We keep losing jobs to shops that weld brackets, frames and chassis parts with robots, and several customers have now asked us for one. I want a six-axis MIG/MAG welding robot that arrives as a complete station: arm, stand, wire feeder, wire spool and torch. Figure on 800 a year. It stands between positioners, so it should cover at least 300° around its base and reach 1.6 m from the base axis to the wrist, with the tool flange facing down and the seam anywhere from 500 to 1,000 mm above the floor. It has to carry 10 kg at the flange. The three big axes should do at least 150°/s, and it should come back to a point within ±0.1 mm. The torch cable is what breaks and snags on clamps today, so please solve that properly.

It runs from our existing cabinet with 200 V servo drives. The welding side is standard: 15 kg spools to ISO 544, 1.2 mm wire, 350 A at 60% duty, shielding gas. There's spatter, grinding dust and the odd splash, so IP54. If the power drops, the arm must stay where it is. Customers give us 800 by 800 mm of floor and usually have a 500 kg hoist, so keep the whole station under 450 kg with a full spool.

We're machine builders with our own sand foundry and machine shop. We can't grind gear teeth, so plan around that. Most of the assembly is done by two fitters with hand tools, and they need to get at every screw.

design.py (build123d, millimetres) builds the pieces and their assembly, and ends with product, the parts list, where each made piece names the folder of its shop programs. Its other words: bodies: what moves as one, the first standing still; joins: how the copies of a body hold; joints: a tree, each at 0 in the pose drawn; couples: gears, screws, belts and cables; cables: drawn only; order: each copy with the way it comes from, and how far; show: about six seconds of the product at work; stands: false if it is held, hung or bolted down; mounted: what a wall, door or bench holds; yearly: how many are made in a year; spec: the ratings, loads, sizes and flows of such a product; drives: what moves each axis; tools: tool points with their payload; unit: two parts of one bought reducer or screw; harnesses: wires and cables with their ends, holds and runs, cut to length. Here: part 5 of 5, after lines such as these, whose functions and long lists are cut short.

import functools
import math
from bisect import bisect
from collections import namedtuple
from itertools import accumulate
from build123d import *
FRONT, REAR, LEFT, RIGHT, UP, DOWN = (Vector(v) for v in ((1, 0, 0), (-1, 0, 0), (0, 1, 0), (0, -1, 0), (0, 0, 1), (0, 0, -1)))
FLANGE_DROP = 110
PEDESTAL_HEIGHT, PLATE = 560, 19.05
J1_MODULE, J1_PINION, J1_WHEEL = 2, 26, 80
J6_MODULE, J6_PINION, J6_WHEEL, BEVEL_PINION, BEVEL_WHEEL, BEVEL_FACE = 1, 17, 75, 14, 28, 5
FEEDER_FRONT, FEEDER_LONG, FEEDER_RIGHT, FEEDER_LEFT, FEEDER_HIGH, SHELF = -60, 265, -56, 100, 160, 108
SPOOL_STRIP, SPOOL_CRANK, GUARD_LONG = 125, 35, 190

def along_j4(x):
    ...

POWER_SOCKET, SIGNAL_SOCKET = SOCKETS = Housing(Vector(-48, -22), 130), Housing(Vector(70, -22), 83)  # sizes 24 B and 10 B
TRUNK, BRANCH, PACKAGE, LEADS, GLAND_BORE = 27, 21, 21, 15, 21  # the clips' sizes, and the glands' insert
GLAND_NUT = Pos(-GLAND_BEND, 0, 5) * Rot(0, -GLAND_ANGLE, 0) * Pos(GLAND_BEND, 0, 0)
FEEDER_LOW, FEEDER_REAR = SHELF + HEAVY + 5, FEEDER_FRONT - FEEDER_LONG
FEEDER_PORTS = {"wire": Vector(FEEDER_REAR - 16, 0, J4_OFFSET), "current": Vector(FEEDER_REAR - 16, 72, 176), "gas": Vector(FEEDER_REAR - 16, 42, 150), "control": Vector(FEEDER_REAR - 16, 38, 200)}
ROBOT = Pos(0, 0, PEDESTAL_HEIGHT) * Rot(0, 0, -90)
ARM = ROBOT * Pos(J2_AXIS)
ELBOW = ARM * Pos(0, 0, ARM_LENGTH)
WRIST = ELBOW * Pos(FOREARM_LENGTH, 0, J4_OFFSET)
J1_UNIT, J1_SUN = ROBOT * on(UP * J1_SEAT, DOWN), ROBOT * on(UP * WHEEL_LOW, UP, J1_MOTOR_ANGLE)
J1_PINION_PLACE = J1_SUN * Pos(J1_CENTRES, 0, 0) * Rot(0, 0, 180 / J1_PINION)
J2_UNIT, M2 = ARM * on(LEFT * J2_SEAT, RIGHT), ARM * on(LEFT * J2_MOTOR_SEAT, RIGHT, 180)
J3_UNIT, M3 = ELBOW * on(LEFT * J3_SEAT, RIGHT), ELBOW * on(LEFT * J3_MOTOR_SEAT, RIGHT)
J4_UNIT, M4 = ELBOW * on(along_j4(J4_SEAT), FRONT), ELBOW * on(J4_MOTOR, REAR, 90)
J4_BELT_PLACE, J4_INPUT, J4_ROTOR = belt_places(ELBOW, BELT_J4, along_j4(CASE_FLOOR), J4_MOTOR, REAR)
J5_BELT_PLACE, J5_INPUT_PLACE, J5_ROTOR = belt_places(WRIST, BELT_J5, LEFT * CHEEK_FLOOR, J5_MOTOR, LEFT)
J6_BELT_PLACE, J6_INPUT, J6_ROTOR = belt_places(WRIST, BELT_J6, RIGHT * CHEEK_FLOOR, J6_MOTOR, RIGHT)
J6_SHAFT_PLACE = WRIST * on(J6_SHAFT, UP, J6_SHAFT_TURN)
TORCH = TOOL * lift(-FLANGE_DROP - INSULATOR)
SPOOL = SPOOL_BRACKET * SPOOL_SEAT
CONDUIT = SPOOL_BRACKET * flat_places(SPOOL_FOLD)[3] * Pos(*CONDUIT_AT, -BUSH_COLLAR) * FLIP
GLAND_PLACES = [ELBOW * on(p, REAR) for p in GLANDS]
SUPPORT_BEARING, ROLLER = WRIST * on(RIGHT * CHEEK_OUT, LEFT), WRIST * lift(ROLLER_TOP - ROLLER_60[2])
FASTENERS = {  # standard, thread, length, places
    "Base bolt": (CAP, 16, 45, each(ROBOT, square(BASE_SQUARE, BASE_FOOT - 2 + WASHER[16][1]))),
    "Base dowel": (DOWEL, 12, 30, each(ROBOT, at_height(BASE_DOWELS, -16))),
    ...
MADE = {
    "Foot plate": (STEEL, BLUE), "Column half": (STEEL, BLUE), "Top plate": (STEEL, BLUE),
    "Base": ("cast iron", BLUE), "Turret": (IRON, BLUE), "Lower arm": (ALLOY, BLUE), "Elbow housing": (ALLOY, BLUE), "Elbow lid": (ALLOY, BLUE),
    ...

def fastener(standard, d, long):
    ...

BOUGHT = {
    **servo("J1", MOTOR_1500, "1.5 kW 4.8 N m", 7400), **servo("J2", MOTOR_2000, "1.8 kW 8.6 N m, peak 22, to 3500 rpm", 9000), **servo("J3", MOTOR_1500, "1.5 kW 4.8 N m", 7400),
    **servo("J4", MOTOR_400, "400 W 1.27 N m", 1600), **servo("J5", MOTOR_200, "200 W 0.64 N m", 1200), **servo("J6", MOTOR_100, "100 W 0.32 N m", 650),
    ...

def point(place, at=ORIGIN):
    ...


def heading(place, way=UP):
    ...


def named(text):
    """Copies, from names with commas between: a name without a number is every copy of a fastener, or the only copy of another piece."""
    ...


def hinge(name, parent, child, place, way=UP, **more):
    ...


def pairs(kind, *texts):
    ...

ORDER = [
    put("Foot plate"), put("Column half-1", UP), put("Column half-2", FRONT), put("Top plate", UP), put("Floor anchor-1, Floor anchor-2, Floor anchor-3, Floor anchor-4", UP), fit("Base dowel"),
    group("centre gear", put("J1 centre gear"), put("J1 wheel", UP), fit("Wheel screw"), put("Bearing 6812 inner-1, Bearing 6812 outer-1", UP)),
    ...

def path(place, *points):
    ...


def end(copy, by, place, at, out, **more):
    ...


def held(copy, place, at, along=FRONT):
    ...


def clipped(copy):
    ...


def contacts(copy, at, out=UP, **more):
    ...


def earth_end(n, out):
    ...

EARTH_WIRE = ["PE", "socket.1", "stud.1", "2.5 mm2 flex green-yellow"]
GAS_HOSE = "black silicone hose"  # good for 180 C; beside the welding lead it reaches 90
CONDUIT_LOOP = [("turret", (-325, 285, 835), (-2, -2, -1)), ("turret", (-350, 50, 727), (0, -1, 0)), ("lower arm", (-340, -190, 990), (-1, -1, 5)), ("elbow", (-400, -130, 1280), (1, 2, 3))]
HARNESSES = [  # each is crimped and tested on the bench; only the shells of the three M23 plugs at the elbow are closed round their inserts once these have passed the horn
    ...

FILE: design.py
    {"name": "Base earth lead", "after": "Clip screw-11",
     "ends": {"socket": contacts("Power socket-1", POWER_SOCKET.at + Vector(-50, 14, 16)), "stud": earth_end(2, FRONT)},
     "runs": [["socket", 240, *path(ROBOT, (-240, 0, 88), (-212, 62, 100)), "stud"]], "wires": [EARTH_WIRE]},
    {"name": "Welding package", "after": "Feeder screw-1",  # it comes over the floor from the welding source, which is left out; a loop between pedestal and turret gives J1 its range
     "ends": {"source": {"by": "open", "at": point(ROBOT, (-520, -255, PACKAGE / 2 - PEDESTAL_HEIGHT)), "out": heading(ROBOT, FRONT)},
              **{port: end("Wire feeder-1", by, ELBOW, FEEDER_PORTS[port], REAR, fitted_in_place=True) for port, by in (("current", "ferrule"), ("gas", "fitting"), ("control", "M12 power"))}},
     "holds": {"pedestal": clipped("Package clip-5"), "bar": clipped("Package clip-1"), "arm foot": clipped("Package clip-2"), "arm head": clipped("Package clip-3"), "horn": held("Package gland-1", GLAND_PLACES[1] * GLAND_NUT, UP * 15, UP), "shelf": clipped("Package clip-4")},
     "runs": [{"via": ["source", 1000, *path(ROBOT, (-300, -250, -528), (-110, -246, -420), (-90, -252, -70)), "pedestal", 1550, *path(ROBOT, (-280, -256, -70), (-270, -285, -340), (-130, -320, -450), (10, -340, -300), (70, -340, 0)),
                       "bar", 610, *path(ROBOT, (130, -360, 400), (150, -295, 600)), "arm foot", 66, "arm head",
                       700, *path(ELBOW, (-72, -275, -210), (-128, -326, -64), (-108, -328, 76), (-16, -262, 158)), "horn",
                       745, *path(ELBOW, (100, -172, 170), (155, -135, 165), (150, -75, 135), (134, -20, 100), (134, 40, 88), (90, 125, 84), (-60, 118, 92)), "shelf"], "cover": "sleeve"},
              *[["shelf", long, point(ELBOW, (FEEDER_REAR - 90, 90, 110)), port] for port, long in (("current", 340), ("gas", 310), ("control", 340))]],
     "cables": [{"kind": "welding lead, 50 mm2 torsion robot cable", "d": 12, "from": "source", "to": "current", "amps": 270},
                {"kind": GAS_HOSE, "d": 6, "from": "source", "to": "gas"}, {"kind": "feeder control robot cable", "d": 8, "from": "source", "to": "control", "amps": 4}]},
    {"name": "Torch cable", "after": "Torch screw-1",
     "ends": {"feeder": end("Wire feeder-1", "fitting", ELBOW, along_j4(FEEDER_FRONT + 14), FRONT), "torch": end("Torch adapter-1", "fitting", TORCH, UP * 10, UP)},
     "runs": [{"via": ["feeder", 1096, *path(ELBOW, (160, 0, 196)), *path(WRIST, (-420, 0, 0), (-260, 0, -14), (-110, 0, 40), (-20, 0, 18), (0, 0, -50)), "torch"], "cover": "sleeve"}],
     "cables": [{"kind": kind, "d": d, "from": "feeder", "to": "torch", "amps": amps}
                for kind, d, amps in (*[("copper rope of a torsion robot cable", 6.5, 68)] * 4, (GAS_HOSE, 7, 0), ("two-core robot cable of the collision switch", 3.5, 0.02))]},
]

product = {
    "name": "Six-axis arc-welding robot",
    "yearly": 800,
    "pieces": {**{name: {"folder": name.lower().replace(" ", "_"), "material": material, "finish": finish} for name, (material, finish) in MADE.items()}, **BOUGHT,
               **{name: fastener(*sizes) for name, (*sizes, _) in FASTENERS.items()}},
    "bodies": {
        "base": named("Base"),
        "turret": named("Turret, J1 reducer case, J1 O-ring, J1 case screw, Bearing 6812 outer-1, J1 seal, Stop sleeve, Stop screw, Grease plug-1, Grease plug-2, Motor O-ring, J1 motor, J1 motor screw, J2 motor, J2 motor screw,"
                        "J2 reducer case, J2 O-ring, J2 case screw, Input seal-1, Harness bracket, Harness bracket screw, Cable bar, Cable bar screw, Trunk clip, Branch clip-1, Branch clip-4, Package clip-1,"
                        "Clip screw-1, Clip screw-2, Clip screw-5, Clip screw-6, Spool bracket, Spool bracket screw, Spool axle, Spool brake washer, Spool axle screw, Spool cover, Spool cover screw, Spool lid, Conduit end, Conduit nut, Conduit bush-1, Conduit bush-2"),
        "lower arm": named("Lower arm, J2 reducer carrier, J2 output screw, J3 reducer carrier, J3 output screw, Shoulder cover, Elbow cover, Hub cover screw, Buffer-1, Buffer-2, Hub O-ring-1, Hub O-ring-2,"
                           "Grease plug-4, Grease plug-5, Branch clip-2, Branch clip-3, Package clip-2, Package clip-3, Clip screw-3, Clip screw-4, Clip screw-7, Clip screw-8, Earth lock washer-4, Earth screw-4"),
        "elbow": named("Elbow housing, J3 reducer case, J3 O-ring, J3 case screw, Input seal-2, J3 motor, J3 motor screw, Grease plug-3, J4 reducer case, J4 case screw, Bearing 6812 outer-2, J4 motor, J4 motor screw,"
                       "Motor plate-1, J4 plate screw, J4 belt, Lid gasket, Elbow lid, Lid screw, Guide tube, Guide tube screw, Harness gland-1, Package gland-1, Elbow grommet,"
                       "Feeder bracket, Shelf screw, Wire feeder, Feeder door, Feeder screw, Package clip-4, Lead clip, Clip screw-9, Clip screw-11, Plug bracket, Plug bracket screw, Wrist socket-1, Wrist socket-2"),
        "forearm": named("Forearm extension, J4 reducer output, J4 output screw, Fork, Fork dowel, Fork screw, Fork grommet, J5 seal, J5 motor, J5 motor screw, Motor plate-2, J5 plate screw, J5 belt, J5 reducer case, J5 case screw,"
                         "J6 motor, J6 motor screw, J6 motor plate, J6 plate screw, J6 belt, Bearing 6810 outer, Cover gasket-1, Cover gasket-2, Left cover, Left cover screw, Right cover, Right cover screw"),
        "wrist": named("Wrist body, J5 reducer output, J5 output screw, Trunnion, Trunnion screw, Bearing 6810 inner, Bearing 6900 outer-1, Bearing 6900 outer-2, Bearing 6900 outer-3, Bearing 6900 outer-4,"
                       "Bearing sleeve, Sleeve shim, Mesh screw, Cross shaft seal, Wrist nose, Nose dowel, Nose screw, Seal retainer, J6 seal, J6 inner seal, Crossed roller outer"),
        "torch": named("Tool flange, Crossed roller inner, J6 ring gear, Ring gear screw, Tool dowel, Insulating cup, Torch adapter, Torch screw, Collision mount, Torch neck, Neck nut, Tip holder, Contact tip, Gas nozzle"),
        "J1 centre gear": named("J1 centre gear, J1 wheel, Wheel screw, Bearing 6812 inner-1"),
        "J1 rotor": named("J1 rotor, J1 pinion, Shaft end washer, Pinion screw"),
        "J2 rotor": named("J2 rotor, J2 input gear, Bonded seal-1, Input gear screw-1"),
        "J3 rotor": named("J3 rotor, J3 input gear, Bonded seal-2, Input gear screw-2"),
        "J4 input": named("J4 wave generator, J4 drive tube, Drive tube screw, Bearing 6812 inner-2, J4 pulley, J4 pulley screw"),
        "J4 rotor": named("J4 rotor, J4 motor pulley, Set screw-1"),
        "J5 input": named("J5 wave generator, J5 pulley, J5 pulley screw"),
        "J5 rotor": named("J5 rotor, J5 motor pulley, Set screw-2"),
        "J6 pinion": named("J6 pinion shaft, Bevel wheel, Bevel wheel pin, Bearing 6900 inner-3, Bearing 6900 inner-4"),
        "J6 input": named("J6 cross shaft, Pinion shim, Bevel pinion, Bevel pinion pin, Bearing 6900 inner-1, Bearing 6900 inner-2, J6 pulley, J6 pulley screw"),
        "J6 rotor": named("J6 rotor, J6 motor pulley, Set screw-3"),
        "spool": named("Spool hub, Spool, Wire coil, Spool nut"),
    },
    "joins": [
        *pairs("weld", "Column half-1, Column half-2, Foot plate", "Column half-1, Column half-2, Top plate", "Column half-1, Column half-2"),  # MAG fillet and butt welds
        *pairs("press", "Base dowel, Top plate", "Bearing 6812 inner-1, J1 centre gear", "J1 seal, Input seal-1, Turret", "Input seal-2, Elbow grommet, Elbow housing",
               "Bearing 6812 inner-2, J4 drive tube", "J5 seal, Fork dowel, Fork grommet, Fork", "Bearing 6810 inner, Cross shaft seal, Trunnion",
               "Nose dowel, J6 inner seal, Wrist body", "J6 seal, Seal retainer", "Spool lid, Spool cover",
               "Bearing 6900 inner-1, Bearing 6900 inner-2, Bevel pinion pin, J6 cross shaft", "Bearing 6900 inner-3, Bearing 6900 inner-4, Bevel wheel pin, J6 pinion shaft"),
        *pairs("glue", "Tool dowel, Tool flange"),  # retaining compound
    ],
    "joints": [
        hinge("J1", "base", "turret", J1_UNIT, DOWN, range=[-167, 167]),
        hinge("J2", "turret", "lower arm", ARM, RIGHT, range=[-90, 85]),  # 0 to 175 degrees from level, drawn at 90
        hinge("J3", "lower arm", "elbow", ELBOW, RIGHT, range=[-80, 150]),
        hinge("J4", "elbow", "forearm", J4_UNIT, range=[-190, 190]),
        hinge("J5", "forearm", "wrist", WRIST, LEFT, range=[-195, 40]),  # -105 to 130 degrees from straight, drawn at 90
        hinge("J6", "wrist", "torch", ROLLER, DOWN, range=[-210, 210]),
        *[hinge(name, parent, name, place) for name, parent, place in (
            ("J1 centre gear", "turret", J1_SUN), ("J1 rotor", "turret", J1_PINION_PLACE), ("J2 rotor", "turret", M2), ("J3 rotor", "elbow", M3), ("J4 input", "elbow", J4_INPUT), ("J4 rotor", "elbow", J4_ROTOR),
            ("J5 input", "forearm", J5_INPUT_PLACE), ("J5 rotor", "forearm", J5_ROTOR), ("J6 pinion", "wrist", J6_SHAFT_PLACE), ("J6 input", "wrist", J6_INPUT), ("J6 rotor", "forearm", J6_ROTOR))],
        hinge("spool", "turret", "spool", SPOOL, holds_by=named("Spool brake washer, Spool hub")),
    ],
    "couples": [
        {"follows": "J1 centre gear", "drive": "J1", "ratio": -36.75, "between": named("J1 centre gear, J1 reducer carrier"), "unit": True},
        {"follows": "J1 rotor", "drive": "J1 centre gear", "ratio": -J1_WHEEL / J1_PINION, "between": named("J1 pinion, J1 wheel")},
        {"follows": "J2 rotor", "drive": "J2", "ratio": 121, "between": named("J2 input gear, J2 reducer carrier"), "unit": True},
        {"follows": "J3 rotor", "drive": "J3", "ratio": -121, "between": named("J3 input gear, J3 reducer carrier"), "unit": True},
        {"follows": "J4 input", "drive": "J4", "ratio": 50, "between": named("J4 wave generator, J4 reducer output"), "unit": True},
        {"follows": "J4 rotor", "drive": "J4 input", "between": named("J4 motor pulley, J4 pulley"), "belt": "J4 belt-1"},
        {"follows": "J5 input", "drive": "J5", "ratio": -80, "between": named("J5 wave generator, J5 reducer output"), "unit": True},
        {"follows": "J5 rotor", "drive": "J5 input", "between": named("J5 motor pulley, J5 pulley"), "belt": "J5 belt-1"},
        {"follows": "J6 pinion", "drive": "J6", "ratio": J6_WHEEL / J6_PINION, "between": named("J6 pinion shaft, J6 ring gear")},
        {"follows": "J6 input", "drive": "J6 pinion", "ratio": BEVEL_WHEEL / BEVEL_PINION, "between": named("Bevel pinion, Bevel wheel")},
        {"follows": "J6 rotor", "drive": "J6 input", "between": named("J6 motor pulley, J6 pulley"), "belt": "J6 belt-1"},  # this belt also runs when J5 bends, which the controller allows for
    ],
    "drives": [  # motor torque x ratio x efficiency, or what the reducer or the bearings bear where that is less
        {"joint": axis, "by": named(f"{axis} motor, {axis} rotor"), "rated": rated, "peak": peak, "speed": speed, "brake": True, **({"with": "J5"} if axis == "J6" else {})}
        for axis, rated, peak, speed in (("J1", 420, 1200, 169), ("J2", 880, 2250, 169), ("J3", 412, 1030, 169), ("J4", 70, 200, 280), ("J5", 24, 51, 240), ("J6", 7.5, 11, 520))],
    "tools": [{"on": "Tool flange-1", "at": point(WRIST, DOWN * FLANGE_DROP), "payload_kg": 10}],
    "harnesses": HARNESSES,
    "cables": [{"d": 11, "finish": "#c0281e plastic", "through": [
        ["turret", point(CONDUIT, UP * GUARD_LONG), heading(CONDUIT)],
        *[[link, point(ROBOT, at), heading(ROBOT, Vector(way).normalized())] for link, at, way in CONDUIT_LOOP], ["elbow", point(ELBOW, FEEDER_PORTS["wire"]), heading(ELBOW, FRONT)]]}],
    "order": ORDER,
    "show": [
        {"move": {"J1": -55, "J2": -12, "J3": -22, "J4": 25, "J5": -25, "J6": -60}, "seconds": 1.4},
        {"move": {"J1": -60, "J2": -30, "J3": -14, "J4": 35, "J5": -40, "J6": -110}, "seconds": 0.8},
        {"move": {"J1": -20, "J2": -24, "J3": -24, "J4": -35, "J5": -40, "J6": 110, "spool": 200}, "seconds": 2.6, "steady": True},
        {"move": {"J1": 35, "J2": 12, "J3": 8, "J4": 0, "J5": -85, "J6": 0}, "seconds": 1.2},
        {"move": {"J1": 0, "J2": 0, "J3": 0, "J5": 0}, "seconds": 0.9},
    ],
    "stands": False,
    "mounted": named("Foot plate, Floor anchor-1, Floor anchor-2, Floor anchor-3, Floor anchor-4"),
    # The connector box, the belt rooms and the gear rooms are sealed; the J1 sleeve and the drum under it hold only jacketed leads, and drain through the foot
    "spec": {"grams": 170000 + 155000 + 30000, "volts": 200, "ip": 54},
}
